We make drive and control components for model cars and sell them as spares through hobby dealers.
We need our own standard-size steering servo for 1/10 scale cars, at 200,000 a year.

1. Turning effort: 3 kg·cm at stall on 6 V. It must hold a third of that steadily. The steering rod may pull sideways with 30 N at the tip of the output shaft.
2. Speed: 60° in 0.25 s or less, unloaded, at 6 V.
3. Travel: 180° in all. Pulses of 1 to 2 ms steer 45° each way from neutral at 1.5 ms; 0.5 to 2.5 ms covers the full travel.
4. Free play at the output: 2° at most.
5. Supply: 4.8 to 6 V from the receiver, no more than 1 A at stall. The lead is at least 150 mm long and ends in a three-way socket for 0.64 mm square pins at 2.54 mm pitch.
6. Mounting: it drops into a 41 × 20.5 mm opening in a plate up to 3 mm thick. Four fixing holes lie on 48.8 × 10 mm, each clearing a 4 mm sleeve. The output axis is on the centre line, 14.3 mm inside the nearer pair of holes.
7. Height: at most 30 mm below the mounting face and 17 mm above it, without the horn.
8. Output: the common 25-tooth, 5.9 mm spline, 3.5 mm long, with a 2.6 mm centre screw.
9. Mass: 45 g at most, without the horn.
10. Environment: track dust and damp air. It need not survive water.
11. Repair: the gears most likely to strip in a crash must be replaceable at home with simple hand tools.
12. Cost: this is the cheap model in the range, and price decides most sales.
13. Making: we have a toolroom, presses, moulding and die-casting machines, lathes, gear cutting down to module 0.3, board assembly and packing lines, with regular suppliers of motors, sensors, springs, bearings, fasteners and cable.

# The design

**What the steering asks of the motor**

3 kg·cm is 0.294 N·m. At a horn radius of 10 mm that is about 30 N in the rod, which matches the side load in the brief.

The opening is 20.5 mm wide, so with walls and draft a round motor can be about 17 mm across. A cheap brushed motor of 17 × 17 mm runs free at 11,700 rpm on 6 V and stalls at 1.8 mN·m and 0.5 A. I assume a gear efficiency of 65%. The torque then needs a ratio of at least 0.294 / (0.0018 × 0.65) = 251. The speed, 40 rpm at the output, allows at most 11,700 / 40 = 292. The ratio has to fall in that window.

**Four stages folded onto three axes**

Three stages would need about 6.3:1 each, so a 10-tooth pinion would drive 63 teeth. The last wheel can be only about 17 mm across, which forces its module down to about 0.27. That roughly doubles the root stress against module 0.5 at the same face width.

Four stages of 5, 5, 3.5 and 3 give 262.5:1. Laid out in a row, their centres add up to 38 mm before the end wheel and motor are counted, and the opening is 41 mm long. I therefore fold the train. The first three meshes all have 9 mm centres and go back and forth between the motor axis and a middle pin. The last mesh has 11 mm centres.

| Mesh | Teeth | Module | Wheel face |
|---|---|---|---|
| Motor to first gear | 10:50 | 0.3 | 1.0 mm |
| First to second | 10:50 | 0.3 | 1.2 mm |
| Second to third | 10:35 | 0.4 | 2.4 mm |
| Third to output | 11:33 | 0.5 | 4.5 mm |

Module 0.3 is our finest hob. The output wheel is 17.3 mm over its teeth, in a room about 17.9 mm wide. This is why the upper case walls are only 0.95 mm thick.

**Teeth that get coarser as the load grows**

At stall the output carries 0.0018 × 262.5 × 0.65 = 0.307 N·m. On a pitch radius of 8.25 mm that is 37 N at the last mesh. The third mesh carries about 0.307 / 3 / 0.007 = 15 N, before losses.

Moulded gears suit the price and volume. The materials alternate so that no mesh runs like on like: brass pinion, PA6 first gear, acetal second, glass-filled PA6 third, acetal output. The third gear gets the glass because its 11-tooth pinion takes the 37 N. The last mesh has a 25° pressure angle for thicker roots. I estimate root stresses of 33 MPa in acetal and 40 MPa in the filled gear, before notch effects.

The compound gears run on hardened 1.5 mm pins. The long pin spans 9.3 mm and carries about 53 N, because both mesh forces on the third gear push the same way. Taken at mid-span, that is a moment of 53 × 9.3 / 4 = 123 N·mm, and 123 / 0.33 mm³ = 373 MPa, which is easy for bearing steel.

**Holding the output shaft without ball bearings**

The output gear runs below on a 5.4 mm hollow spigot of the deck and above in a nylon bushing. The bearing centres are 8.45 mm apart, and the rod pulls 6.35 mm above the upper one. The bushing therefore carries 30 × 14.8 / 8.45 = 53 N from the rod. The tooth force at stall adds up to 8 N, which makes 4 MPa on 6 × 2.5 mm. A plain bushing handles that, so a ball bearing would add cost for little. The price is running play: the spline's tip can rock about 0.25 mm.

**Reading the angle at the output**

A sensor on the third gear would turn 540° for 180° of steering and would read through the last mesh's backlash. I put a bought 11 mm potentiometer under the deck, with its flatted shaft pushed into the output gear. Small crush ribs remove the play there. The potentiometer turns 220°. A lug on the output wheel meets stops in the top case at ±95°, before the track ends, and the controller commands no more than ±90°.

**A deck between gears and motor**

A case with one deep tub would bury the motor tags and sensor legs. I split it into three. The middle case carries a 1.4 mm deck, with the gears above it and the motor and potentiometer below. Its open bottom lets one board slide over the tags and legs, to be soldered from below. The board hangs on those two units, 0.25 mm clear of the cover's ledges and posts.

The three case pieces are ABS mouldings with straight pulls. The middle case is drafted 0.5° outside and grows to 40.25 × 20.25 mm at the lower seam. Windows in the deck form the barbs of the potentiometer's hooks without side cores. Four 2 × 26 mm thread-forming screws clamp all three pieces from below. Welding would save the screws but would shut the gears in.

**Fits finer than ordinary moulding**

The gears have 0.04 mm of play on their pins. The tool pins and inserts for these bores, sockets and journals are ground to size after a trial shot. The first wheel's nylon swells in damp air, so its teeth are shifted in and thinned further. Overlapping wheels stand 0.4 mm apart.

**Board and lead**

The board has a controller, a 3.3 V regulator and a transistor bridge for the motor's 0.5 A. Without pulses the bridge is off. Three 26 AWG wires in a flat ribbon leave through a soft strain relief, pinched between cover and middle case.

The relief reaches 23.7 mm from the case centre, so the servo cannot drop straight through a 41 mm opening. I keep the relief below the lower seam so that the servo tilts in, lead first.

**Building it, and opening it again**

1. Slide the first gear sideways under the deck's tower, where the motor pinion will stand, then press in both gear pins.
2. Snap in the potentiometer at mid travel.
3. Press the pinion on the motor, with the shaft's far end backed. Fit the motor from below and its two M1.6 screws from above.
4. Push the strain relief over the lead's free end and solder the lead to the programmed board. Then solder the board to the motor and potentiometer.
5. Add the second gear, the output gear with its lug toward the cable, and the third gear, all with silicone grease.
6. Press the bushing into the top case and close it. Two tall guides line it up before the pins enter.
7. Fit the bottom cover and the four screws.

On neutral pulses at the final test, the servo feels for both stops and stores its own trim.

**Check against the brief**

- *Torque:* 0.307 N·m, or 3.1 kg·cm, by calculation. The margin is 4% and rests on the assumed efficiency, so it is to be tested. At 4.8 V about 2.5 kg·cm remains.
- *Steady third:* about 0.16 A and 0.3 W in the winding. To be tested, as is how long the motor bears a full stall at 3 W.
- *Side load:* met by calculation, with 4 MPa in the bushing and 30 × 6.35 / 20.8 mm³ = 9 MPa of bending in the shaft. Wear is to be tested.
- *Speed:* 0.224 s per 60° at the motor's free speed. Drag in the gears will add to that, so it is to be tested.
- *Travel and pulses:* ±90° inside stops at ±95°; travel met by design. The pulse scale (500 µs for 45°), the control program, its starting power and the motor's polarity are to be tested on the first sample.
- *Free play:* estimated at 1.5°, but with bores and journals at their loosest the last mesh alone gives (0.03 + 0.20 + 0.08) / 8.25 rad = 2.2°, a miss. Their tolerances must be narrowed; to be tested.
- *Current:* 0.5 A at stall, against 1 A; met. A hard reversal can briefly approach that 1 A.
- *Lead and socket:* about 170 mm, against 150; met.
- *Mounting:* hole pattern and axis met; the holes are 4.4 mm at their narrowest. Tilting in through a 3 mm plate needs an estimated 40.9 of the 41 mm; to be tested. If moulding tolerance eats that 0.1 mm, the case must be shorter.
- *Height:* 26.7 mm below (limit 30) and 14.9 mm above (limit 17); met.
- *Spline and screw:* 25 teeth, 5.9 mm across, 3.5 mm long, with a 2.2 mm pilot hole; met.
- *Mass:* estimated at 38 g; to be weighed.
- *Dust and damp:* a lip at the upper seam slows dust, and there are no seals. To be tested.
- *Repair:* met for the second, third and output gears. The first gear is trapped by its pressed pin. Its teeth see only about 5 N at stall, but they are small: 5 / (1.2 × 0.3) = 14 MPa, against 16 MPa at the last mesh. Their strength must be worked out, or the pin made removable.
- *Cost:* not costed. Parts, tools and labour at 200,000 a year must be priced before release.

The weakest point is a crash. There is no clutch, and with the notch effect I estimate up to 62 MPa at the acetal roots at stall, against a yield of 65. That leaves too little for heat and fatigue, so the acetal gears need wider teeth. A hard knock can strip a gear. Those gears can be changed, but the risk stays open until we know whether the cars have a servo saver.

design.py (build123d, millimetres) builds the pieces and their assembly, and ends with product, the parts list, where each made piece names the folder of its shop programs. Its other words: bodies: what moves as one, the first standing still; joins: how the copies of a body hold; joints: a tree, each at 0 in the pose drawn; stops: copies that meet at the end of a range; couples: gears, screws, belts and cables; cables: drawn only; order: each copy with the way it comes from, and how far; show: about six seconds of the product at work; stands: false if it is held, hung or bolted down; mounted: what a wall, door or bench holds; part_of: the larger machine; yearly: how many are made in a year; spec: the ratings, loads, sizes and flows of such a product; drives: what moves each axis; tools: tool points with their payload; tolerances: datums, sizes and fits that matter, by piece. Part 1 of 2:

FILE: design.py
"""Standard-size RC steering servo: 3 kg cm, plastic gears, 180 degrees of travel."""

import math

from build123d import *


# Case. x runs toward the shaft and cable end; the origin lies under the middle of the base.
CASE_L, CASE_W, CASE_H = 40, 20, 36
CORNER_R, EDGE_R, EDGE_BREAK = 0.8, 0.3, 0.15
HIGH_SEAM = 23
LOW_SEAM = 5
DRAFT, SHORT_DRAFT = 0.5, 1  # degrees, on deep and on shallow walls
WALL, GEARBOX_WALL, ROOF = 1.2, 0.95, 1.3
ROOM_R, ROOT_R = 0.6, 0.35  # upright inside corners, and those at floors and webs
LIP_T, LIP_H, LIP_PLAY = 0.9, 0.9, 0.1  # lips and tabs that locate the covers
TAB_L, TAB_XS = 3, (-4, 12.5)
GUIDE_X, GUIDE_H = -13.6, 3.2  # two tall tabs turn the top case into line before the gear pins meet their sockets
LEAD_IN, BORE_LEAD_IN = 0.3, 0.1  # chamfers on seats, and on the fine bores of the gears
# Plays on the diameter. The mould's pins and inserts for these faces are ground to size after a trial shot.
RUNNING_PLAY, JOURNAL_PLAY = 0.04, 0.06  # on the steel pins and the motor's boss, and at the output's two journals
PIN_BAND, JOURNAL_BAND, SEAT_BAND = 0.064, 0.08, 0.09  # tolerances on the diameter: at the pins, at journals and the motor's boss, at the bushing's seat
HUB_BAND = 0.1  # that of the output gear's bore
PLAY_TAKEN = 0.02  # a running face may take this much from its play; the rest of its band adds to it
AXIS_ZONE, THRUST_BAND = 0.13, 0.07  # position of each axis, and plus or minus on the output's thrust faces
SEAT_PLAY, CLEARANCE = 0.1, 0.25  # beside parts that are only held, and at faces that must not touch

# Ears: standard-size servo mount, for a chassis opening of 41 x 20.5
EAR_Z, EAR_T, EAR_L, EAR_W, EAR_R = 26.7, 2.5, 55.4, 17.8, 1
MOUNT_D, MOUNT_PITCH_X, MOUNT_PITCH_Y = 4.5, 48.8, 10
RIB_L, RIB_H, RIB_T = 4.4, 1.8, 1.1

# Top face
SHOULDER_DROP = 3  # at the motor end
NOSE_H, NOSE_IN = 3.5, 1  # the shaft end leans in at the top
PLATFORM_FOOT_X, PLATFORM_X, PLATFORM_W = -17.3, -14.4, 18.3
LABEL_X, LABEL_L, LABEL_W, LABEL_DEPTH = -8.3, 10.4, 16.8, 0.25
GROOVE_X, GROOVE_W, GROOVE_DEPTH = -2.2, 1.2, 0.4
TONGUE_R, TONGUE_GROOVE_R = 1.9, 3.3
DIMPLE_X, DIMPLE_Y, DIMPLE_D = 0.8, 4.9, 3.2
BOSS_D, BOSS_TOP_D, BOSS_H, BOSS_BLEND_R = 14, 10, 1.5, 1
COLLAR_D, COLLAR_H, SHAFT_HOLE_D = 8.4, 0.2, 6.6

# Gear train as (module, pinion teeth, wheel teeth, pressure angle, shift), 262.5:1 in all; pinions are shifted out and wheels in
STAGE_1 = (0.3, 10, 50, 20, 0.3)  # the brass pinion has the module of the finest hob, not 0.25
STAGE_2, STAGE_3, STAGE_4 = (0.3, 10, 50, 20, 0.3), (0.4, 10, 35, 20, 0.3), (0.5, 11, 33, 25, 0.2)
THINNING = 0.03  # modules off each tooth; with the play of the bores the output has 1.5 degrees of backlash
SWELL_SHIFT, SWELL_THINNING = 0.1, 0.07  # modules by which the first wheel is shifted in and thinned further: its nylon swells in damp air
ROOT_RISE = 0.45  # modules from the root circle to where the full round of the root meets the flanks
OUTPUT_X = 10.1
MIDDLE_X = OUTPUT_X - STAGE_4[0] * (STAGE_4[1] + STAGE_4[2]) / 2
MOTOR_X = MIDDLE_X - STAGE_1[0] * (STAGE_1[1] + STAGE_1[2]) / 2
# At stall, with the gears pushed apart through their play, the roots bear up to 33 MPa in acetal and 40 MPa in the glass-filled third gear.
FACE_1, FACE_2, FACE_3, FACE_4 = 1, 1.2, 2.4, 4.5  # widths of the four wheels
END_PLAY, TOP_PLAY = 0.05, 0.15  # at the thrust face under each gear, and at those of the top case and the bushing
WHEEL_GAP = 0.4  # between wheels that overlap, for their float and rock
PAD_H, PAD_D = 0.2, 3.6  # thrust pads round the pins
GEAR_1_Z = HIGH_SEAM + PAD_H + END_PLAY
GEAR_2_Z = GEAR_1_Z + FACE_1 + WHEEL_GAP
GEAR_3_Z = GEAR_2_Z + FACE_2 + WHEEL_GAP
WHEEL_3_Z = GEAR_3_Z + FACE_4 + WHEEL_GAP
GEAR_TOP_Z = WHEEL_3_Z + FACE_3
WEB = 1.2  # webs and rims of the gears
BELL_BORE, BELL_Z = 7.6, 28.9  # the hollow of gear 2
RIM_3_BORE, RIM_4_BORE = 10.4, 12.4
GATE_1_R, GATE_2_R, GATE_WELL_D, GATE_WELL_DEPTH = 2.6, 5.2, 1.6, 0.4  # wells under gears 1 and 2 keep the stubs of their gates off what they pass over
PIN_D, PIN_CHAMFER, PIN_END_ROOM = 1.5, 0.1, 0.2
GEAR_BORE = PIN_D + RUNNING_PLAY
PIN_PRESS, SOCKET_LEAD_IN = 0.02, 0.2  # each pin is pressed to the floor of its socket in the middle case, and is a push fit in the top case
LONG_PIN_L, LONG_PIN_Z, SHORT_PIN_L, SHORT_PIN_Z = 13, 21.5, 8, 27
SHORT_BOSS_D = 3  # the short pin's upper socket stays clear of the third gear's teeth
GUSSET_R, GUSSET_H, GUSSET_T = 4.6, 1.9, 0.9  # they brace the long pin's upper socket against the tooth loads

# Output shaft: 25-tooth servo spline, with a pilot hole for a 2.6 mm horn screw
SPLINE_D, SPLINE_ROOT_D, SPLINE_TEETH, SPLINE_L, SPLINE_TOP_Z = 5.9, 5.3, 25, 3.5, 41.6
HORN_HOLE_D, HORN_HOLE_DEPTH = 2.2, 7
JOURNAL_D, NECK_D, HUB_D, HUB_Z = 6, 7, 8, 25.4
BUSH_D, BUSH_L, BUSH_Z = 9, 2.5, 34
BUSH_PRESS, BUSH_CLOSING = 0.06, 0.1  # the bushing is pressed into the top case; its bore is moulded larger, for a tight press and damp air close it
GATE_FLAT_R = 4  # a flat on the bushing's rim keeps the stub of its gate off the seat
SLOT_PLAY, SLOT_END_ROOM = 0.25, 0.6  # at the mouth of the slot, and over the tip of the potentiometer's shaft
GRIP_X, GRIP_R, GRIP_L, GRIP_RAMP, GRIP_CRUSH = 0.85, 0.3, 1, 0.8, 0.05  # four V-shaped crush ribs in the slot grip the shaft's flats
TRAVEL, OVERTRAVEL = 90, 5  # degrees each way: the most that any pulse commands, and from there to the stop
NEUTRAL_US, TRAVEL_US = 1500, 1000  # standard RC pulses: 1 to 2 ms turn the output 45 degrees each way, 0.5 to 2.5 ms through all of its travel
STOP_ANGLE = TRAVEL + OVERTRAVEL
LUG_W, LUG_R, LUG_TOP_Z = 2.5, 7.2, 33.2
STOP_Y, STOP_TIP_L, STOP_L, STOP_CORE_D = 4.9, 2, 5.4, 1.6
HORN_R = 10  # the radius at which the servo is rated

# Deck of the middle case
DECK_T, MOTOR_PAD_D, MOTOR_Z = 1.4, 14.4, 21
TOWER_D, TOWER_BORE, TOWER_TOP_Z, TOWER_WINDOW_X, TOWER_WINDOW_Z = 7, 4.4, 26.8, 1, 25.5
SPIGOT_D, SPIGOT_BORE, SPIGOT_TOP_Z, SPIGOT_FLAT = 5.4, 3.5, 28.2, 3.05
CRADLE_H, CRADLE_ANGLE, CRADLE_GAP = 6, 80, 0.15
HOOK_W, HOOK_T, HOOK_PLAY, BARB, BARB_L, HOOK_WINDOW = 3, 0.9, 0.2, 0.35, 1.4, 1.3
KEY_X, KEY_T, KEY_W, KEY_H, KEY_CRUSH = 3.9, 0.9, 1.8, 4.2, 0.06

# Motor, its pinion and its screws
UNIT_PLAY = 0.05
MOTOR_D, MOTOR_L, MOTOR_SHAFT_D = 17, 17, 1.5
MOTOR_BOSS_D, MOTOR_BOSS_H, MOTOR_TAIL_D = 5, 1.3, 4.5
STANDOFF_D, STANDOFF_H = 7, 0.5  # a shoulder of the nylon end cap keeps the can off the board
MOTOR_SCREW_PITCH, MOTOR_SCREW_HEAD_H, MOTOR_SCREW_Z = 0.35, 1.3, 22.6
MOTOR_SCREW_D, MOTOR_SCREW_L, MOTOR_SCREW_Y, MOTOR_TAP_DEPTH = 1.6, 4, 5.5, 3
ARMATURE_D, ARMATURE_L, AIR_GAP = 11.4, 10, 0.3
TAG_W, TAG_T, TAG_Y, TAG_L = 1.5, 0.3, 5.5, 2
PINION_Z, PINION_L, PINION_BORE = 22.8, 2, 1.48  # the bore is reamed 0.02 tight on the ground shaft

# Potentiometer
POT_W, POT_H, POT_Z = 11, 4.3, 19.6
POT_BUSH_D, POT_SHAFT_D, POT_FLATS, POT_SHAFT_TOP_Z = 5, 3.2, 2, 32.5
WIPER_D, POT_WALL = 7.6, 1
POT_LEG_D, POT_LEG_X, POT_LEG_PITCH = 0.6, 11.6, 3

# Board
BOARD_L, BOARD_W, BOARD_T, BOARD_NOTCH = 35.2, 15.2, 0.8, 2.5
BOARD_END_X = 15.7  # it is cut short at the cable end, where the lead rises over it
BOARD_Z = MOTOR_Z - MOTOR_L - STANDOFF_H - BOARD_T
TAG_HOLE_D, LEG_HOLE_D, TAIL_HOLE_D = 1.7, 0.9, 5
LEAD_PAD_X, LEAD_PAD_PITCH = 14.4, 2
POST_X, POST_Y, POST_D = 12.5, 6, 1.8
LEDGE_Z = BOARD_Z - CLEARANCE  # motor and potentiometer carry the board; the cover stays clear of it

# Case screws
SCREW_X, SCREW_Y, SCREW_Z = 17.7, 7.6, 1.8
SCREW_D, SCREW_L, SCREW_THREAD_L, SCREW_PITCH, SCREW_SHANK_D = 2, 26, 10, 0.6, 1.7
SCREW_HEAD_D, SCREW_HEAD_H = 3.2, 1.3
PILOT_D, SCREW_HOLE_D, COUNTERBORE_D = 1.65, 2.2, 3.35
TOP_BOSS_R, TUBE_R, SEAT_R = 1.75, 2.1, 2.6

# Strain relief: it lies under the lower seam, so that the servo tilts into its chassis opening lead first
RELIEF_W, RELIEF_H, RELIEF_FLANGE, RELIEF_SILL, RELIEF_NOSE_L = 6, 2.8, 0.9, 0.5, 2.6
RELIEF_Z = LOW_SEAM - RELIEF_H / 2
RELIEF_SQUEEZE, RIBBON_SQUEEZE = 0.5, 0.2  # the case pinches the neck, and the slot grips the ribbon

# Plug: three-way JR servo socket for 0.64 mm square pins
PLUG_L, PLUG_W, PLUG_GRIP_W, PLUG_GRIP_L, PLUG_T, PLUG_PITCH = 14, 7.5, 7.9, 5, 2.6, 2.54
PLUG_WINDOW_X, PLUG_LATCH_X, PLUG_LATCH_ROOT_X = 3.3, 5.6, 8.2
PLUG_CELL, PLUG_PIN, PLUG_FRONT_WALL, PLUG_CRIMP_X = 1.7, 0.64, 0.7, 9.2
PLUG_PLACE = Location((-10.6, -31.6, PLUG_T / 2), (0, 0, -32))

# Lead: a flat ribbon of three 26 AWG wires. Stations along its middle wire: x, y, z, and the heading and rise from brown to orange.
WIRE_D = 1.2
CORE_D = 0.4
LEAD_COIL = [
    (29, -0.2, 4.8, 82, 30), (32.7, -2.4, 4, 45, 60), (33.9, -7, 2.7, 0, 55), (32.3, -11.2, 1.8, -35, 48), (29.3, -14, 1.8, -65, 55),
    (25.5, -15, 3.3, -95, 45), (23, -14.5, 6.9, -110, 20), (24.1, -14.2, 10.7, -115, 5), (27.5, -16.4, 12.5, -122, 0),
    (31.6, -20.1, 11, -122, 0), (32.8, -24, 6.2, -122, 0), (27.9, -24.6, 1, -122, 0), (21.2, -24.5, 5.7, -122, 0),
    (22.6, -29.5, 10.5, -122, 0), (26, -34, 5.7, -122, 0), (21.8, -33, 1, -122, 0), (16, -32.4, 5.7, -122, 0),
    (16.7, -37.5, 10.7, -122, 0), (19.2, -41.8, 5.8, -122, 0), (15.2, -39.3, 0.9, -125, 0), (8.8, -37.4, 5.7, -128, 0),
    (8.2, -43.3, 11.2, -128, 0), (11.2, -47, 6.8, -122, 0), (8.3, -45.1, 1.8, -122, 0),
]

ON_FLOOR = (Align.CENTER, Align.CENTER, Align.MIN)
HANGING = (Align.CENTER, Align.CENTER, Align.MAX)
MOUNT_PLACES = [(sx * MOUNT_PITCH_X / 2, sy * MOUNT_PITCH_Y / 2) for sx in (1, -1) for sy in (1, -1)]
SCREW_PLACES = [(sx * SCREW_X, sy * SCREW_Y) for sx in (1, -1) for sy in (1, -1)]


def lean(height, angle=DRAFT):
    """How far a drafted wall moves over a height."""
    return height * math.tan(math.radians(angle))


# The case at its two seams
HIGH_L, HIGH_W = (size - 2 * lean(EAR_Z - HIGH_SEAM) for size in (CASE_L, CASE_W))
LOW_L, LOW_W = (size + 2 * lean(HIGH_SEAM - LOW_SEAM) for size in (HIGH_L, HIGH_W))
DECK_Z, ROOF_Z = HIGH_SEAM - DECK_T, CASE_H - ROOF
BARB_Z = POT_Z - POT_H - HOOK_PLAY
RELIEF_X = (LOW_L - WALL) / 2
RELIEF_INLET_X = RELIEF_X - WALL / 2 - SEAT_PLAY - RELIEF_FLANGE
RELIEF_OUTLET_X = 2 * RELIEF_X - RELIEF_INLET_X + RELIEF_NOSE_L


def drafted(sketch, z_from, z_to, angle=DRAFT):
    """A prism that has the sketch's size at z_from and narrows toward z_to."""
    prism = Solid.extrude(sketch.face().translate((0, 0, z_from)), (0, 0, z_to - z_from))
    return prism.draft(prism.faces().sort_by(Axis.Z)[1:-1], Plane((0, 0, z_from), z_dir=(0, 0, z_to - z_from)), angle)


def post(x, y, d, z_from, z_to, angle=SHORT_DRAFT):
    """A round boss or hole that is d across at z_from and narrows toward z_to."""
    height, plane = abs(z_to - z_from), Plane((x, y, z_from), x_dir=(1, 0, 0), z_dir=(0, 0, z_to - z_from))
    if not angle:
        return Solid.make_cylinder(d / 2, height, plane)
    return Solid.make_cone(d / 2, d / 2 - lean(height, angle), height, plane)


def lead_in(x, y, d, z, way, size=LEAD_IN):
    """The chamfer at the mouth of a hole that runs up (way 1) or down (way -1) from z."""
    return post(x, y, d + 2 * size, z, z + way * size, 45)


def pin_socket(x, d, mouth, floor, chamfer_size):
    """The round, blind socket of a gear pin, with its lead-in."""
    return [post(x, 0, d, mouth, floor, 0), lead_in(x, 0, d, mouth, math.copysign(1, floor - mouth), chamfer_size)]


def rounded(hollow, z):
    """A hollow whose floor, at height z, meets its walls in a radius."""
    return hollow.fillet(ROOT_R, [e for e in hollow.edges().filter_by(Plane.XY) if abs(e.center().Z - z) < 0.01])


def recess(bore, hub, z_from, z_to):
    """The ring that is cored out of a wheel between its hub and its rim."""
    with BuildPart() as ring:
        add(post(0, 0, bore, z_from, z_to, 3))
        add(post(0, 0, hub, z_to, z_from), mode=Mode.SUBTRACT)
    return rounded(ring.solid(), z_to)


def plate(length, width, radius=0, x=0, y=0):
    """A rectangle about x, y."""
    with BuildSketch() as sketch:
        with Locations((x, y)):
            RectangleRounded(length, width, radius) if radius else Rectangle(length, width)
    return sketch.sketch


def side_prism(points, width, y=0):
    """An outline in x and z, drawn out across the case."""
    outline = Wire.make_polygon([(x, y - width / 2, z) for x, z in points])
    return Solid.extrude(Face(outline), (0, width, 0))


def room_outline(length, width, boss_r, radius=ROOM_R):
    """The inside of a case piece: a rectangle less the four screw bosses."""
    with BuildSketch() as sketch:
        Rectangle(length, width)
        with GridLocations(2 * (SCREW_X + boss_r), 2 * (SCREW_Y + boss_r), 2, 2):
            RectangleRounded(4 * boss_r, 4 * boss_r, boss_r, mode=Mode.SUBTRACT)
        corners = [v for v in sketch.vertices() if abs(v.X) > length / 2 - 0.01 or abs(v.Y) > width / 2 - 0.01]
        if radius:
            fillet(corners, radius)
    return sketch.sketch


def shoulder_z(x):
    """Height of the top case's sloping shoulder."""
    return CASE_H - SHOULDER_DROP * (GROOVE_X - x) / (GROOVE_X + CASE_L / 2)


def gear_outline(module, teeth, pressure_angle, shift, tooth_at, thinning=THINNING):
    """Involute spur teeth with full round roots; one of them points toward the angle tooth_at."""
    alpha = math.radians(pressure_angle)
    pitch_r = module * teeth / 2
    base_r = pitch_r * math.cos(alpha)
    tip_r, root_r = pitch_r + module * (1 + shift), pitch_r - module * (1.25 - shift)
    half_at_base = (math.pi / 2 + 2 * shift * math.tan(alpha) - thinning) / teeth + math.tan(alpha) - alpha

    def flank(r):
        roll = math.acos(min(base_r / r, 1))
        return half_at_base - math.tan(roll) + roll

    def polar(r, angle):
        return r * math.cos(angle), r * math.sin(angle)

    foot_r = root_r + module * ROOT_RISE
    radii = [foot_r + (tip_r - foot_r) * k / 5 for k in range(6)]
    step, edges = 2 * math.pi / teeth, []
    for k in range(teeth):
        middle = math.radians(tooth_at) + k * step
        rising = [polar(r, middle - flank(r)) for r in radii]
        falling = [polar(r, middle + flank(r)) for r in reversed(radii)]
        edges += [
            Edge.make_spline([Vector(p) for p in rising]),
            Edge.make_three_point_arc(rising[-1], polar(tip_r, middle), falling[0]),
            Edge.make_spline([Vector(p) for p in falling]),
            Edge.make_three_point_arc(falling[-1], polar(root_r, middle + step / 2), polar(foot_r, middle + step - flank(foot_r))),
        ]
    return Face(Wire(edges))


def pinion(stage, toward, z):
    """The pinion of a stage at height z, with a tooth toward its wheel."""
    module, teeth, _, pressure_angle, shift = stage
    return gear_outline(module, teeth, pressure_angle, shift, toward).translate((0, 0, z))


def wheel(stage, toward, z, more_shift=0, more_thinning=0):
    """The wheel of a stage at height z, with a gap toward its pinion."""
    module, _, teeth, pressure_angle, shift = stage
    return gear_outline(module, teeth, pressure_angle, -shift - more_shift, toward + 180 / teeth, THINNING + more_thinning).translate((0, 0, z))


def top_case_skin():
    """The outside of the top case, solid."""
    end = CASE_L / 2
    with BuildPart() as platform:
        add(drafted(plate(CASE_L / 2, PLATFORM_W + 2 * lean(SHOULDER_DROP, 2), x=GROOVE_X + GROOVE_W / 2 - CASE_L / 4), CASE_H - SHOULDER_DROP, CASE_H, 2))
        ramp = [(PLATFORM_FOOT_X, CASE_H - SHOULDER_DROP), (PLATFORM_X, CASE_H), (0, CASE_H), (0, CASE_H - SHOULDER_DROP)]
        add(side_prism(ramp, CASE_W), mode=Mode.INTERSECT)
        fillet([e for e in platform.edges() if e.center().Z > CASE_H - SHOULDER_DROP + 0.1 and e.center().X < GROOVE_X], EDGE_R)
    with BuildPart() as ears:
        add(drafted(plate(EAR_L, EAR_W, EAR_R), EAR_Z, EAR_Z + EAR_T, SHORT_DRAFT))
        fillet(ears.edges().group_by(Axis.Z)[-1], EDGE_R)
    with BuildPart() as boss:
        with Locations((OUTPUT_X, 0, CASE_H)):
            Cone(BOSS_D / 2, BOSS_TOP_D / 2, BOSS_H, align=ON_FLOOR)
        fillet(boss.edges().filter_by(GeomType.CIRCLE).sort_by(Axis.Z)[-1], BOSS_BLEND_R)
        add(post(OUTPUT_X, 0, COLLAR_D, CASE_H + BOSS_H, CASE_H + BOSS_H + COLLAR_H, 45))
    with BuildPart() as skin:
        # Hood: sloping shoulder, flat top, leaning nose, all edges rounded
        add(drafted(plate(CASE_L, CASE_W), EAR_Z, CASE_H, SHORT_DRAFT))
        nose_x = end - lean(CASE_H - NOSE_H - EAR_Z, SHORT_DRAFT)
        add(side_prism([(-end, shoulder_z(-end)), (GROOVE_X, CASE_H), (-end, CASE_H)], 2 * CASE_W), mode=Mode.SUBTRACT)
        add(side_prism([(nose_x, CASE_H - NOSE_H), (end, CASE_H - NOSE_H), (end, CASE_H), (nose_x - NOSE_IN, CASE_H)], 2 * CASE_W), mode=Mode.SUBTRACT)
        creases = [e for e in skin.edges().filter_by(Axis.Y) if abs(e.center().X - GROOVE_X) < 0.01 or abs(e.center().Z - CASE_H + NOSE_H) < 0.01]
        fillet([e for e in skin.edges() if e.center().Z > EAR_Z + 0.1 and e not in creases], CORNER_R)
        # Skirt, from the mould's parting under the ears down to the seam, where its broken edge shows as a fine line
        rim = plate(HIGH_L, HIGH_W, CORNER_R - lean(EAR_Z - HIGH_SEAM))
        loft([rim.face().translate((0, 0, HIGH_SEAM + EDGE_BREAK)), skin.faces().sort_by(Axis.Z)[0]], ruled=True)
        add(drafted(rim, HIGH_SEAM + EDGE_BREAK, HIGH_SEAM, 45))
        add([platform.part, ears.part, boss.part])
        fillet([e for e in skin.edges().filter_by(GeomType.CIRCLE) if abs(e.radius - BOSS_D / 2) < 0.01], BOSS_BLEND_R)
        for way in (1, -1):
            foot = EAR_Z + EAR_T
            add(side_prism([(way * (end - 0.5), foot), (way * (end + RIB_L), foot), (way * (end - 0.5), foot + RIB_H)], RIB_T))
        # Label field, the groove round its tongue, and two dimples
        add(drafted(plate(LABEL_L, LABEL_W, 0.4, LABEL_X), CASE_H, CASE_H - LABEL_DEPTH, 10), mode=Mode.SUBTRACT)
        with BuildSketch(Plane.XY.offset(CASE_H)):
            with Locations((GROOVE_X, 0)):
                Circle(TONGUE_GROOVE_R)
                Rectangle(TONGUE_GROOVE_R, CASE_W, align=(Align.MAX, Align.CENTER), mode=Mode.SUBTRACT)
                Rectangle(GROOVE_W, CASE_W, align=(Align.MIN, Align.CENTER))
                Circle(TONGUE_R, mode=Mode.SUBTRACT)
        extrude(amount=-GROOVE_DEPTH, mode=Mode.SUBTRACT)
        add([post(DIMPLE_X, y, DIMPLE_D, CASE_H, CASE_H - GROOVE_DEPTH, 10) for y in (DIMPLE_Y, -DIMPLE_Y)], mode=Mode.SUBTRACT)
    return skin.part


def gearbox_room():
    """The hollow of the top case: it follows the shoulder at the sides and rises under the platform."""
    end = HIGH_L / 2
    with BuildPart() as roof_line:
        add(side_prism([(-end, HIGH_SEAM), (-end, shoulder_z(-end) - ROOF), (GROOVE_X, ROOF_Z), (end - GEARBOX_WALL - NOSE_IN, ROOF_Z),
                        (end - GEARBOX_WALL, CASE_H - NOSE_H - ROOF / 2), (end, CASE_H - NOSE_H - ROOF / 2), (end, HIGH_SEAM)], CASE_W))
        foot_x = PLATFORM_FOOT_X + ROOF / 2
        add(side_prism([(foot_x, HIGH_SEAM), (foot_x, ROOF_Z - SHOULDER_DROP), (PLATFORM_X + ROOF / 2, ROOF_Z), (0, ROOF_Z), (0, HIGH_SEAM)], PLATFORM_W - 2 * WALL))
    with BuildPart() as room:
        add(drafted(room_outline(HIGH_L - 2 * GEARBOX_WALL, HIGH_W - 2 * GEARBOX_WALL, TOP_BOSS_R), HIGH_SEAM, ROOF_Z))
        add(roof_line.part, mode=Mode.INTERSECT)
    return room.part


def lug_stop():
    """A cored wedge whose face lies flat on the lug at the end of the overtravel."""
    wall_y, low, over = (CASE_W - GEARBOX_WALL) / 2, WHEEL_3_Z, math.radians(OVERTRAVEL)
    inner_x, outer_x = (OUTPUT_X - (LUG_W / 2 - lean(ROOF_Z - LUG_TOP_Z)) / math.cos(over) - y * math.tan(over) for y in (STOP_Y, wall_y))
    with BuildSketch() as wedge:
        Polygon((inner_x, STOP_Y), (outer_x, wall_y), (outer_x - STOP_L, wall_y), (inner_x - STOP_TIP_L, STOP_Y), align=None)
    with BuildPart() as stop:
        add(drafted(wedge.sketch, ROOF_Z, low))
        add(post(outer_x - GEARBOX_WALL - STOP_CORE_D / 2, CASE_W / 2 - WALL - STOP_CORE_D / 2, STOP_CORE_D, low, ROOF_Z), mode=Mode.SUBTRACT)
    return stop.part


def make_top_case():
    with BuildPart() as case:
        add(top_case_skin())
        add(gearbox_room(), mode=Mode.SUBTRACT)
        for x, y in MOUNT_PLACES:
            add([post(x, y, MOUNT_D, EAR_Z + EAR_T, EAR_Z), post(x, y, MOUNT_D + 2 * EDGE_BREAK, EAR_Z + EAR_T, EAR_Z + EAR_T - LEAD_IN, 45)], mode=Mode.SUBTRACT)
        # Two stops for the lug of the output gear, tied to the roof and the side walls
        add([lug_stop(), lug_stop().mirror(Plane.XZ)])
        # Seat of the bushing
        add(post(OUTPUT_X, 0, BUSH_D + 2 * WALL, ROOF_Z, BUSH_Z))
        add([post(OUTPUT_X, 0, BUSH_D, BUSH_Z, BUSH_Z + BUSH_L, 0), lead_in(OUTPUT_X, 0, BUSH_D, BUSH_Z, 1),
             post(OUTPUT_X, 0, SHAFT_HOLE_D, BUSH_Z, SPLINE_TOP_Z, 0)], mode=Mode.SUBTRACT)
        # Sockets of the gear pins; that of the long pin has two gussets
        with BuildSketch(Plane.YZ.offset(MIDDLE_X)):
            Polygon((-GUSSET_R, ROOF_Z), (-PIN_D, ROOF_Z - GUSSET_H), (PIN_D, ROOF_Z - GUSSET_H), (GUSSET_R, ROOF_Z), align=None)
        extrude(amount=GUSSET_T / 2, both=True)
        for x, d, gear_top, pin_top in ((MIDDLE_X, PAD_D, WHEEL_3_Z + WEB, LONG_PIN_Z + LONG_PIN_L), (MOTOR_X, SHORT_BOSS_D, GEAR_TOP_Z, SHORT_PIN_Z + SHORT_PIN_L)):
            add(post(x, 0, d, ROOF_Z, gear_top + TOP_PLAY))
            add(pin_socket(x, PIN_D, gear_top + TOP_PLAY, pin_top + PIN_END_ROOM, SOCKET_LEAD_IN), mode=Mode.SUBTRACT)
        # Pilot holes of the case screws, cored up to the roof
        for x, y in SCREW_PLACES:
            add([post(x, y, PILOT_D, HIGH_SEAM, min(shoulder_z(x), CASE_H) - ROOF, DRAFT), lead_in(x, y, PILOT_D, HIGH_SEAM, 1, 0.25)], mode=Mode.SUBTRACT)
    return case.part


def hook_windows():
    """The openings in the deck through which the mould forms the barbs of the potentiometer's hooks."""
    y = POT_W / 2 + SEAT_PLAY + lean(HIGH_SEAM - BARB_Z) - HOOK_WINDOW / 2
    return [drafted(plate(HOOK_W + 0.6, HOOK_WINDOW, x=OUTPUT_X, y=way * y), HIGH_SEAM, BARB_Z) for way in (1, -1)]


def tower_window():
    """The opening in deck and tower through which gear 1 reaches the motor pinion."""
    edge = MOTOR_X + TOWER_WINDOW_X
    with BuildPart() as window:
        add(post(MOTOR_X, 0, TOWER_D + 2 * lean(HIGH_SEAM - MOTOR_Z, SHORT_DRAFT), MOTOR_Z, TOWER_WINDOW_Z))
        side = [(edge - lean(TOWER_WINDOW_Z - MOTOR_Z, SHORT_DRAFT), MOTOR_Z), (MIDDLE_X, MOTOR_Z), (MIDDLE_X, TOWER_WINDOW_Z), (edge, TOWER_WINDOW_Z)]
        add(side_prism(side, CASE_W), mode=Mode.INTERSECT)
    return window.part


def relief_notch():
    """The opening for the strain relief in the rim of the bottom cover; the middle case shuts it."""
    return Solid.make_box(2 * WALL, RELIEF_W, RELIEF_H, Plane((RELIEF_X - WALL, -RELIEF_W / 2, LOW_SEAM - RELIEF_H)))


def make_middle_case():
    with BuildPart() as cradle:
        with BuildSketch(Plane.XZ):
            r, t, low = MOTOR_D / 2 + CRADLE_GAP, 1, DECK_Z - CRADLE_H
            Polygon((r, DECK_Z), (r + lean(CRADLE_H), low), (r + t, low), (r + t + lean(CRADLE_H), DECK_Z), align=None)
        revolve(axis=Axis.Z, revolution_arc=CRADLE_ANGLE)
    with BuildPart() as case:
        add(drafted(plate(LOW_L, LOW_W, CORNER_R + lean(HIGH_SEAM - LOW_SEAM)), LOW_SEAM, HIGH_SEAM))
        chamfer(case.edges().group_by(Axis.Z)[-1], EDGE_BREAK)
        add(rounded(drafted(room_outline(LOW_L - 2 * WALL, LOW_W - 2 * WALL, TUBE_R), LOW_SEAM, DECK_Z), DECK_Z), mode=Mode.SUBTRACT)
        # Lip that locates the top case between its screw bosses, and its two guides
        inset, short = GEARBOX_WALL + LIP_PLAY + LIP_T / 2, TOP_BOSS_R + 0.5
        for way in (1, -1):
            add(drafted(plate(2 * (SCREW_X - short), LIP_T, y=way * (HIGH_W / 2 - inset)), HIGH_SEAM, HIGH_SEAM + LIP_H, 5))
            add(drafted(plate(LIP_T, 2 * (SCREW_Y - short), x=way * (HIGH_L / 2 - inset)), HIGH_SEAM, HIGH_SEAM + LIP_H, 5))
            add(drafted(plate(TAB_L, LIP_T, x=GUIDE_X, y=way * (HIGH_W / 2 - inset)), HIGH_SEAM, HIGH_SEAM + GUIDE_H))
            chamfer(case.edges().group_by(Axis.Z)[-1].sort_by(Axis.Y)[-1 if way > 0 else 0], LEAD_IN)
        # Motor seat and cradle, and the tower that bridges the pinion and carries the short pin
        add(post(MOTOR_X, 0, MOTOR_PAD_D, DECK_Z, MOTOR_Z, 10))
        add(cradle.part.rotate(Axis.Z, -CRADLE_ANGLE / 2).translate((MOTOR_X, 0, 0)))
        add([post(MOTOR_X, 0, TOWER_D, HIGH_SEAM, TOWER_TOP_Z), post(MOTOR_X, 0, PAD_D + 0.2, TOWER_TOP_Z, BELL_Z - END_PLAY)])
        add(tower_window(), mode=Mode.SUBTRACT)
        add([post(MOTOR_X, 0, MOTOR_BOSS_D + RUNNING_PLAY, MOTOR_Z, MOTOR_Z + MOTOR_BOSS_H + CLEARANCE, 0), post(MOTOR_X, 0, TOWER_BORE, MOTOR_Z, TOWER_WINDOW_Z),
             lead_in(MOTOR_X, 0, MOTOR_BOSS_D + RUNNING_PLAY, MOTOR_Z, 1)], mode=Mode.SUBTRACT)
        # Holes of the motor screws, their heads sunk clear of gear 2
        for y in (MOTOR_SCREW_Y, -MOTOR_SCREW_Y):
            add([post(MOTOR_X, y, MOTOR_SCREW_D + 0.2, MOTOR_Z, HIGH_SEAM, 0), post(MOTOR_X, y, 2 * MOTOR_SCREW_D + 0.3, MOTOR_SCREW_Z, HIGH_SEAM, 0)], mode=Mode.SUBTRACT)
        # Sockets of the gear pins
        add([post(MIDDLE_X, 0, PAD_D, HIGH_SEAM, HIGH_SEAM + PAD_H), post(MIDDLE_X, 0, PAD_D, DECK_Z, MOTOR_Z)])
        for x, mouth, floor in ((MIDDLE_X, HIGH_SEAM + PAD_H, LONG_PIN_Z), (MOTOR_X, BELL_Z - END_PLAY, SHORT_PIN_Z)):
            add(pin_socket(x, PIN_D - PIN_PRESS, mouth, floor, BORE_LEAD_IN), mode=Mode.SUBTRACT)
        # Hollow spigot on which the output gear runs; its step is flattened toward gear 1
        step_z, flat_x = HUB_Z - END_PLAY, OUTPUT_X - SPIGOT_FLAT
        add(post(OUTPUT_X, 0, HUB_D, HIGH_SEAM, step_z))
        add(side_prism([(flat_x, HIGH_SEAM), (flat_x + lean(step_z - HIGH_SEAM, SHORT_DRAFT), step_z), (flat_x - 2, step_z), (flat_x - 2, HIGH_SEAM)], HUB_D), mode=Mode.SUBTRACT)
        add([post(OUTPUT_X, 0, SPIGOT_D, step_z, SPIGOT_TOP_Z - 0.2, 0), post(OUTPUT_X, 0, SPIGOT_D, SPIGOT_TOP_Z - 0.2, SPIGOT_TOP_Z, 45)])
        # Seat and snap hooks of the potentiometer
        add(post(OUTPUT_X, 0, POT_BUSH_D + 2 * WALL, DECK_Z, POT_Z))
        add([post(OUTPUT_X, 0, POT_BUSH_D + SEAT_PLAY, POT_Z, DECK_Z, 0), lead_in(OUTPUT_X, 0, POT_BUSH_D + SEAT_PLAY, POT_Z, 1),
             post(OUTPUT_X, 0, SPIGOT_BORE + 2 * lean(SPIGOT_TOP_Z - DECK_Z), DECK_Z, SPIGOT_TOP_Z, DRAFT)], mode=Mode.SUBTRACT)
        face, tip = POT_W / 2 + SEAT_PLAY, POT_W / 2 - BARB
        back = face + HOOK_T + lean(DECK_Z - BARB_Z, SHORT_DRAFT)
        for way in (1, -1):
            add(drafted(plate(HOOK_W + 0.2, back - tip + 0.1, x=OUTPUT_X, y=way * (back + tip - 0.1) / 2), DECK_Z, BARB_Z - BARB_L, SHORT_DRAFT))
            with BuildSketch(Plane.YZ.offset(OUTPUT_X)):
                ramp = [(tip - 1, BARB_Z - 0.3), (tip, BARB_Z - 0.3), (face + 0.2, BARB_Z - BARB_L), (tip - 1, BARB_Z - BARB_L)]
                Polygon(*[(way * y, z) for y, z in ramp[::-way]], align=None)
            extrude(amount=HOOK_W, both=True, mode=Mode.SUBTRACT)
        add(hook_windows(), mode=Mode.SUBTRACT)
        # Four crush ribs keep the potentiometer's body from turning
        key_y = (POT_W + KEY_W) / 2 - KEY_CRUSH
        add([drafted(plate(KEY_T, KEY_W, x=OUTPUT_X + sx * KEY_X, y=sy * key_y), DECK_Z, DECK_Z - KEY_H) for sx in (1, -1) for sy in (1, -1)])
        # Holes of the case screws
        add([post(x, y, SCREW_HOLE_D + 2 * lean(HIGH_SEAM - LOW_SEAM), LOW_SEAM, HIGH_SEAM, DRAFT) for x, y in SCREW_PLACES], mode=Mode.SUBTRACT)
    return case.part


def make_bottom_cover():
    with BuildPart() as cover:
        add(drafted(plate(LOW_L, LOW_W, CORNER_R + lean(HIGH_SEAM - LOW_SEAM)), LOW_SEAM, 0, SHORT_DRAFT))
        fillet(cover.edges().group_by(Axis.Z)[0], 0.4)
        # Tray, with a ledge over each screw head and two posts that back the board
        add(drafted(room_outline(LOW_L - 2 * WALL, LOW_W - 2 * WALL, TUBE_R), LOW_SEAM, LEDGE_Z, SHORT_DRAFT), mode=Mode.SUBTRACT)
        inset = 2 * (WALL + lean(LOW_SEAM - LEDGE_Z, SHORT_DRAFT))
        add(rounded(drafted(room_outline(LOW_L - inset, LOW_W - inset, SEAT_R), LEDGE_Z, WALL, SHORT_DRAFT), WALL), mode=Mode.SUBTRACT)
        add([post(POST_X, y, POST_D, WALL, LEDGE_Z) for y in (POST_Y, -POST_Y)])
        # Four tabs on the side walls rise into the middle case
        lip_y, root = LOW_W / 2 - WALL - LIP_PLAY - LIP_T / 2, LIP_T + WALL / 2
        grow = 2 * lean(LOW_SEAM - WALL)
        for x in TAB_XS:
            for way in (1, -1):
                add(drafted(plate(TAB_L + grow, root + grow, x=x, y=way * (lip_y + (root - LIP_T) / 2)), WALL, LOW_SEAM))
                add(drafted(plate(TAB_L, LIP_T, x=x, y=way * lip_y), LOW_SEAM, LOW_SEAM + LIP_H, 5))
        add(relief_notch(), mode=Mode.SUBTRACT)
        # Sunk seats of the case screws
        for x, y in SCREW_PLACES:
            add([post(x, y, COUNTERBORE_D + 2 * lean(SCREW_Z), 0, SCREW_Z, DRAFT), post(x, y, SCREW_HOLE_D, SCREW_Z, LOW_SEAM, 0)], mode=Mode.SUBTRACT)
    return cover.part


def pin_bore(length):
    """The running bore of a compound gear, with its lead-in."""
    return [post(0, 0, GEAR_BORE, 0, length, 0), lead_in(0, 0, GEAR_BORE, 0, 1, BORE_LEAD_IN)]


def gate_well(radius):
    """The dimple in the underside of a wheel in which its pin gate breaks off."""
    return post(radius, 0, GATE_WELL_D, 0, GATE_WELL_DEPTH, 10)


def make_first_gear():
    height = GEAR_3_Z - END_PLAY - GEAR_1_Z
    with BuildPart() as gear:
        extrude(wheel(STAGE_1, 180, 0, SWELL_SHIFT, SWELL_THINNING), FACE_1)
        extrude(pinion(STAGE_2, 180, FACE_1), height - FACE_1)
        add(pin_bore(height), mode=Mode.SUBTRACT)
        add(gate_well(GATE_1_R), mode=Mode.SUBTRACT)
    return gear.part


def make_second_gear():
    hollow, height = BELL_Z - GEAR_2_Z, GEAR_TOP_Z - GEAR_2_Z
    with BuildPart() as gear:
        extrude(wheel(STAGE_2, 0, 0), FACE_2)
        # Bell that covers the tower of the deck
        add(post(0, 0, BELL_BORE + 2 * WEB, FACE_2, hollow + WEB))
        fillet(gear.edges().filter_by(GeomType.CIRCLE).sort_by(Axis.Z)[-1], 0.5)
        add(rounded(post(0, 0, BELL_BORE, 0, hollow), hollow), mode=Mode.SUBTRACT)
        extrude(pinion(STAGE_3, 0, hollow + WEB), height - hollow - WEB)
        add([bore.translate((0, 0, hollow)) for bore in pin_bore(height - hollow)], mode=Mode.SUBTRACT)
        add(gate_well(GATE_2_R), mode=Mode.SUBTRACT)
    return gear.part


def make_third_gear():
    under = WHEEL_3_Z - GEAR_3_Z
    with BuildPart() as gear:
        extrude(pinion(STAGE_4, 0, 0), under)
        extrude(wheel(STAGE_3, 180, under), FACE_3)
        # The wheel is cored from above; the pin's socket in the top case dips into it
        add(rounded(post(0, 0, RIM_3_BORE, under + FACE_3, under + WEB, 10), under + WEB), mode=Mode.SUBTRACT)
        add(pin_bore(under + WEB), mode=Mode.SUBTRACT)
    return gear.part


def shaft_flats(play=0):
    """The section of the potentiometer's shaft where it has its two flats."""
    with BuildSketch() as sketch:
        Circle((POT_SHAFT_D + play) / 2)
        Rectangle(2 * POT_SHAFT_D, POT_FLATS + play, mode=Mode.INTERSECT)
    return sketch.sketch


def crush_rib(top):
    """A square bar that stands on its corner in the wall of the slot, and runs out below as a ramp."""
    knee = POT_SHAFT_TOP_Z - LEAD_IN - GRIP_L
    with BuildPart() as rib:
        for z, r in ((top, GRIP_R), (knee, GRIP_R), (knee - GRIP_RAMP, GRIP_R / 4)):
            with BuildSketch(Plane.XY.offset(z)):
                RegularPolygon(r, 4)
        loft(ruled=True)
    return rib.part


def make_output_gear():
    """Built at its height in the servo."""
    top, slot_top = GEAR_3_Z + FACE_4, POT_SHAFT_TOP_Z + SLOT_END_ROOM
    web_z, shoulder = SPIGOT_TOP_Z + CLEARANCE, BUSH_Z - TOP_PLAY
    spline_z, bore = SPLINE_TOP_Z - SPLINE_L, SPIGOT_D + JOURNAL_PLAY
    with BuildPart() as spline:
        with BuildSketch(Plane.XY.offset(spline_z)):
            step = 360 / SPLINE_TEETH
            corners = [(SPLINE_ROOT_D, -0.4), (SPLINE_D, -0.13), (SPLINE_D, 0.13), (SPLINE_ROOT_D, 0.4)]
            Polygon(*[Vector(d / 2, 0).rotate(Axis.Z, (k + part) * step) for k in range(SPLINE_TEETH) for d, part in corners], align=None)
        extrude(amount=SPLINE_L)
        add(post(0, 0, SPLINE_D - 0.4 + 2 * SPLINE_L, spline_z, SPLINE_TOP_Z, 45), mode=Mode.INTERSECT)
    with BuildPart() as gear:
        # Wheel, cored from both sides
        extrude(wheel(STAGE_4, 180, GEAR_3_Z), FACE_4)
        under, over = web_z - WEB / 2, web_z + WEB - 0.2
        add([recess(RIM_4_BORE, HUB_D, GEAR_3_Z, under), recess(RIM_4_BORE, NECK_D, top, over)], mode=Mode.SUBTRACT)
        # Hub, neck, journal and spline
        add([post(0, 0, HUB_D - 2 * lean(under - GEAR_3_Z, SHORT_DRAFT), GEAR_3_Z, HUB_Z), post(0, 0, NECK_D - 2 * lean(top - over, SHORT_DRAFT), top, shoulder, DRAFT)])
        add([post(0, 0, JOURNAL_D, shoulder, spline_z, 0), spline.part])
        # Stop lug
        width = LUG_W + 2 * lean(LUG_TOP_Z - web_z)
        add(drafted(plate(LUG_R - NECK_D / 3, width, x=(LUG_R + NECK_D / 3) / 2), web_z, LUG_TOP_Z))
        # Bore for the spigot and slot for the potentiometer's shaft
        add([post(0, 0, bore, HUB_Z, web_z, 0), lead_in(0, 0, bore, HUB_Z, 1, 0.2)], mode=Mode.SUBTRACT)
        add(drafted(shaft_flats(SLOT_PLAY), web_z, slot_top), mode=Mode.SUBTRACT)
        # Crush ribs: they take the shaft without play, and with less push than the potentiometer's hooks hold
        rib = crush_rib(slot_top)
        with GridLocations(2 * GRIP_X, POT_FLATS + 2 * (GRIP_R - GRIP_CRUSH), 2, 2):
            add(rib)
        add([post(0, 0, HORN_HOLE_D, SPLINE_TOP_Z, SPLINE_TOP_Z - HORN_HOLE_DEPTH, DRAFT), lead_in(0, 0, HORN_HOLE_D, SPLINE_TOP_Z, -1, 0.2)], mode=Mode.SUBTRACT)
    return gear.part


def make_output_bushing():
    with BuildPart() as bush:
        Cylinder((BUSH_D + BUSH_PRESS) / 2, BUSH_L, align=ON_FLOOR)
        Cylinder((JOURNAL_D + JOURNAL_PLAY + BUSH_CLOSING) / 2, BUSH_L, align=ON_FLOOR, mode=Mode.SUBTRACT)
        top, bottom = (bush.edges().filter_by(GeomType.CIRCLE).group_by(Axis.Z)[k].sort_by(SortBy.RADIUS) for k in (-1, 0))
        chamfer([top[-1], bottom[0]], BORE_LEAD_IN)
        split(bisect_by=Plane.YZ.offset(GATE_FLAT_R), keep=Keep.BOTTOM)
    return bush.part


def make_motor_pinion():
    with BuildPart() as gear:
        extrude(pinion(STAGE_1, 0, 0), PINION_L)
        add([post(0, 0, PINION_BORE, 0, PINION_L, 0), lead_in(0, 0, PINION_BORE, 0, 1, BORE_LEAD_IN)], mode=Mode.SUBTRACT)
    return gear.part


def make_strain_relief():
    """Its origin is the middle of its slot, in the middle of the case wall. The flanges reach out at the sides and below."""
    half = WALL / 2 + SEAT_PLAY
    with BuildPart() as relief:
        Box(2 * half, RELIEF_W, RELIEF_H + RELIEF_SQUEEZE)
        for way in (1, -1):
            with BuildSketch(Plane.YZ.offset(way * half)):
                with Locations((0, -RELIEF_SILL / 2)):
                    RectangleRounded(RELIEF_W + 2 * RELIEF_FLANGE, RELIEF_H + RELIEF_SILL, 0.5)
            extrude(amount=way * RELIEF_FLANGE)
        with BuildSketch(Plane.YZ.offset(half + RELIEF_FLANGE)):
            RectangleRounded(RELIEF_W, RELIEF_H - 2 * SEAT_PLAY, 1)
        extrude(amount=RELIEF_NOSE_L, taper=3)
        with BuildSketch(Plane.YZ):
            SlotOverall(3 * WIRE_D, WIRE_D - RIBBON_SQUEEZE)
        extrude(amount=2 * RELIEF_NOSE_L, both=True, mode=Mode.SUBTRACT)
    return relief.part


def board_outline():
    """Corners are cut away for the screw bosses."""
    with BuildSketch() as outline:
        add(room_outline(BOARD_L, BOARD_W, BOARD_NOTCH, 0))
        with Locations((BOARD_END_X, 0)):
            Rectangle(BOARD_L, CASE_W, align=(Align.MIN, Align.CENTER), mode=Mode.SUBTRACT)
    return outline.sketch


def make_board():
    with BuildPart() as board:
        with BuildSketch():
            add(board_outline())
            with Locations((MOTOR_X, 0)):
                Circle(TAIL_HOLE_D / 2, mode=Mode.SUBTRACT)
                with GridLocations(0, 2 * TAG_Y, 1, 2):
                    Circle(TAG_HOLE_D / 2, mode=Mode.SUBTRACT)
            for x, pitch in ((POT_LEG_X, POT_LEG_PITCH), (LEAD_PAD_X, LEAD_PAD_PITCH)):
                with Locations((x, 0)), GridLocations(0, pitch, 1, 3):
                    Circle(LEG_HOLE_D / 2, mode=Mode.SUBTRACT)
        extrude(amount=BOARD_T)
    return board.part


def make_motor():
    """Steel can, and the nylon end cap that holds the two tags; the origin is the middle of the front face."""
    with BuildPart() as motor:
        Cylinder(MOTOR_D / 2, MOTOR_L, align=HANGING)
        fillet(motor.edges().filter_by(GeomType.CIRCLE).sort_by(Axis.Z)[-1], 0.6)
        Cylinder(MOTOR_BOSS_D / 2, MOTOR_BOSS_H, align=ON_FLOOR)
        chamfer(motor.edges().filter_by(GeomType.CIRCLE).sort_by(Axis.Z)[-1], LEAD_IN)
        with Locations((0, 0, -MOTOR_L)):
            Cylinder(STANDOFF_D / 2, STANDOFF_H, align=HANGING)
            Cylinder(MOTOR_TAIL_D / 2, STANDOFF_H + BOARD_T, align=HANGING)
            with GridLocations(0, 2 * TAG_Y, 1, 2):
                Box(TAG_W, TAG_T, TAG_L, align=HANGING)
        add([post(0, 0, MOTOR_SHAFT_D + UNIT_PLAY, BOARD_Z - MOTOR_Z, MOTOR_BOSS_H, 0),
             post(0, 0, ARMATURE_D + 2 * AIR_GAP, -(MOTOR_L + ARMATURE_L) / 2 - UNIT_PLAY, -(MOTOR_L - ARMATURE_L) / 2 + UNIT_PLAY, 0)], mode=Mode.SUBTRACT)
        add([post(0, y, MOTOR_SCREW_D, 0, -MOTOR_TAP_DEPTH, 0) for y in (MOTOR_SCREW_Y, -MOTOR_SCREW_Y)], mode=Mode.SUBTRACT)
    return motor.part


def make_motor_rotor():
    """The shaft stands out of the tail, where an anvil backs it while the pinion is pressed on."""
    with BuildPart() as rotor:
        add(post(0, 0, MOTOR_SHAFT_D, BOARD_Z - CLEARANCE - MOTOR_Z, PINION_Z + PINION_L + CLEARANCE - MOTOR_Z, 0))
        chamfer(rotor.edges().filter_by(GeomType.CIRCLE).sort_by(Axis.Z)[-1], 0.15)
        with Locations((0, 0, -MOTOR_L / 2)):
            Cylinder(ARMATURE_D / 2, ARMATURE_L)
    return rotor.part


def make_potentiometer():
    """Body, bush and three long legs; the origin is the middle of the seating face."""
    foot_x, knee_x, board_top = POT_LEG_X - OUTPUT_X, POT_W / 2 + 0.9, BOARD_Z + BOARD_T - POT_Z
    with BuildPart() as leg:
        with BuildLine(Plane.XZ) as path:
            FilletPolyline((POT_W / 2 - 1, -POT_H / 2), (knee_x, -POT_H / 2), (knee_x, -POT_H - 1), (foot_x, board_top + 2.5), (foot_x, board_top - BOARD_T - 0.6), radius=0.6)
        with BuildSketch(Plane.YZ.offset(POT_W / 2 - 1)):
            with Locations((0, -POT_H / 2)):
                Circle(POT_LEG_D / 2)
        sweep(path=path.line)
    with BuildPart() as pot:
        extrude(plate(POT_W, POT_W, 0.8), -POT_H)
        chamfer(pot.edges().group_by(Axis.Z)[-1], LEAD_IN)
        Cylinder(POT_BUSH_D / 2, DECK_Z - POT_Z - 0.1, align=ON_FLOOR)
        with GridLocations(0, POT_LEG_PITCH, 1, 3):
            add(leg.part)
        add([post(0, 0, POT_SHAFT_D + UNIT_PLAY, -POT_WALL, DECK_Z - POT_Z, 0), post(0, 0, WIPER_D + 0.4, POT_WALL - POT_H, -POT_WALL, 0)], mode=Mode.SUBTRACT)
    return pot.part


def make_potentiometer_shaft():
    flats_z = SPIGOT_TOP_Z - POT_Z
    with BuildPart() as shaft:
        add([post(0, 0, WIPER_D, POT_WALL + UNIT_PLAY - POT_H, -POT_WALL - UNIT_PLAY, 0), post(0, 0, POT_SHAFT_D, -POT_H / 2, flats_z, 0)])
        extrude(shaft_flats().translate((0, 0, flats_z)), POT_SHAFT_TOP_Z - SPIGOT_TOP_Z)
        chamfer(shaft.edges().group_by(Axis.Z)[-1], LEAD_IN)
    return shaft.part


def pan_head(d, height):
    """A pan head with a cross recess, standing on z = 0."""
    with BuildPart() as head:
        Cylinder(d / 2, height, align=ON_FLOOR)
        fillet(head.edges().filter_by(GeomType.CIRCLE).sort_by(Axis.Z)[-1], height / 2)
        add([drafted(plate(*arm), height, height / 3, 8) for arm in ((0.55 * d, 0.5), (0.5, 0.55 * d))], mode=Mode.SUBTRACT)
    return head.part

def make_case_screw():
    with BuildPart() as screw:
        add(post(0, 0, SCREW_D, SCREW_THREAD_L - SCREW_L, -SCREW_L, 0))
        chamfer(screw.edges().filter_by(GeomType.CIRCLE).sort_by(Axis.Z)[0], 0.4)
        add([post(0, 0, SCREW_SHANK_D, 0, SCREW_THREAD_L - SCREW_L, 0), pan_head(SCREW_HEAD_D, SCREW_HEAD_H)])
    return screw.part


def make_motor_screw():
    with BuildPart() as screw:
        Cylinder(MOTOR_SCREW_D / 2, MOTOR_SCREW_L, align=HANGING)
        chamfer(screw.edges().filter_by(GeomType.CIRCLE).sort_by(Axis.Z)[0], 0.2)
        add(pan_head(2 * MOTOR_SCREW_D, MOTOR_SCREW_HEAD_H))
    return screw.part


def dowel(length):
    with BuildPart() as pin:
        Cylinder(PIN_D / 2, length, align=ON_FLOOR)
        chamfer(pin.edges().filter_by(GeomType.CIRCLE), PIN_CHAMFER)
    return pin.part


def make_long_pin():
    return dowel(LONG_PIN_L)


def make_short_pin():
    return dowel(SHORT_PIN_L)


def make_plug_housing():
    """Its origin is the middle of the mating face; the wires enter from +x."""
    along = (Align.MIN, Align.CENTER, Align.CENTER)
    top, recess = PLUG_T / 2, 0.2
    with BuildPart() as housing:
        Box(PLUG_L, PLUG_W, PLUG_T, align=along)
        # Two bevelled edges key the plug in the receiver
        chamfer(housing.edges().filter_by(Axis.X).group_by(Axis.Z)[0], 0.5)
        with Locations((PLUG_L - PLUG_GRIP_L, 0, 0)):
            Box(PLUG_GRIP_L, PLUG_GRIP_W, PLUG_T, align=along)
        with Locations((PLUG_WINDOW_X, 0, top)):
            Box(PLUG_LATCH_ROOT_X - PLUG_WINDOW_X, PLUG_W, 2 * recess, align=along, mode=Mode.SUBTRACT)
        with GridLocations(0, PLUG_PITCH, 1, 3):
            Box(PLUG_L, PLUG_PIN + 0.3, PLUG_PIN + 0.3, align=along, mode=Mode.SUBTRACT)
            with Locations((PLUG_FRONT_WALL, 0, 0)):
                Box(PLUG_L, PLUG_CELL, PLUG_CELL, align=along, mode=Mode.SUBTRACT)
            # Each window has a latch finger that drops behind the contact's box
            with Locations((PLUG_WINDOW_X, 0, top)):
                Box(PLUG_LATCH_ROOT_X - PLUG_WINDOW_X, PLUG_CELL, PLUG_T, align=along, mode=Mode.SUBTRACT)
        finger = [(PLUG_LATCH_X, top - recess), (PLUG_LATCH_X, PLUG_CELL / 2 - 0.3), (PLUG_LATCH_ROOT_X, PLUG_CELL / 2), (PLUG_LATCH_ROOT_X, top - recess)]
        add([side_prism(finger, PLUG_CELL - 0.4, k * PLUG_PITCH) for k in (-1, 0, 1)])
    return housing.part


def make_plug_contact():
    """A socket box, an open neck and a crimp barrel, in the plug's coordinates."""
    along, size = (Align.MIN, Align.CENTER, Align.CENTER), PLUG_CELL - 0.04
    box_l, barrel_x = PLUG_LATCH_X - PLUG_FRONT_WALL - 0.04, PLUG_LATCH_ROOT_X + 0.3
    with BuildPart() as contact:
        with Locations((PLUG_FRONT_WALL, 0, 0)):
            Box(box_l, size, size, align=along)
            Box(box_l - 0.5, PLUG_PIN, PLUG_PIN, align=along, mode=Mode.SUBTRACT)
        with Locations((PLUG_FRONT_WALL + box_l, 0, -size / 2)):
            Box(barrel_x - PLUG_FRONT_WALL - box_l, size, size / 2, align=(Align.MIN, Align.CENTER, Align.MIN))
        with BuildSketch(Plane.YZ.offset(barrel_x)):
            RectangleRounded(size, size, 0.4)
            Circle(WIRE_D / 2, mode=Mode.SUBTRACT)
        extrude(amount=PLUG_L - barrel_x - 1.5)
    return contact.part


def cable_way(stations):
    return [["frame", [round(v, 2) for v in point], [round(v, 3) for v in direction]] for point, direction in stations]


def wire_end(k):
    """Where the insulation of one wire ends over the board's edge, and the way that the wire runs from there in one bend to the strain relief."""
    end = Vector(BOARD_END_X - WIRE_D / 4, k * (WIRE_D + LEAD_PAD_PITCH) / 2, BOARD_Z + BOARD_T + WIRE_D / 2 + CLEARANCE)
    chord = (Vector(RELIEF_INLET_X, k * WIRE_D, RELIEF_Z) - end).normalized()
    return end, chord * 2 * chord.X - Vector(1, 0, 0)


def in_plug(x, y):
    """A point of the plug's middle plane, where the plug lies."""
    return (PLUG_PLACE * Location((x, y, 0))).position


def crimped_core(k):
    """The stripped end of one wire, in the crimp of its contact."""
    stripped, end = (in_plug(x, -k * PLUG_PITCH) for x in (PLUG_CRIMP_X, PLUG_LATCH_X + 1))
    return cable_way([(point, (end - stripped).normalized()) for point in (stripped, end)])


def soldered_core(k):
    """The tinned end of one wire, bent down into its plated hole."""
    point, direction = wire_end(k)
    hole = [(Vector(LEAD_PAD_X, k * LEAD_PAD_PITCH, z), Vector(0, 0, -1)) for z in (BOARD_Z + BOARD_T, BOARD_Z)]
    return cable_way([(point, -direction), *hole])


def lead_wire(k):
    """The way of one wire (-1 brown, 0 red, 1 orange) from its pad on the board to its contact in the plug."""
    inlet, outlet = Vector(RELIEF_INLET_X, k * WIRE_D, RELIEF_Z), Vector(RELIEF_OUTLET_X, k * WIRE_D, RELIEF_Z)
    mouth, crimp = in_plug(PLUG_L, -k * PLUG_PITCH), in_plug(PLUG_CRIMP_X, -k * PLUG_PITCH)
    ends = [Vector(1, 0, 0), (crimp - mouth).normalized()]
    middle = [Vector(outlet.X, 0, RELIEF_Z), *(Vector(station[:3]) for station in LEAD_COIL), in_plug(PLUG_L, 0)]
    stations = [outlet]
    for before, here, after, station in zip(middle, middle[1:], middle[2:], LEAD_COIL):
        tangent, across = (after - before).normalized(), Vector(1, 0, 0).rotate(Axis.Y, -station[4]).rotate(Axis.Z, station[3])
        stations.append(here + (across - tangent * across.dot(tangent)).normalized() * k * WIRE_D)
    curve = Edge.make_spline([*stations, mouth], tangents=ends, scale=False)
    count = 2 * len(stations)
    way = [wire_end(k), (inlet, ends[0])]
    way += [(curve @ (n / count), curve % (n / count)) for n in range(count + 1)] + [(crimp, ends[1])]
    return cable_way(way)
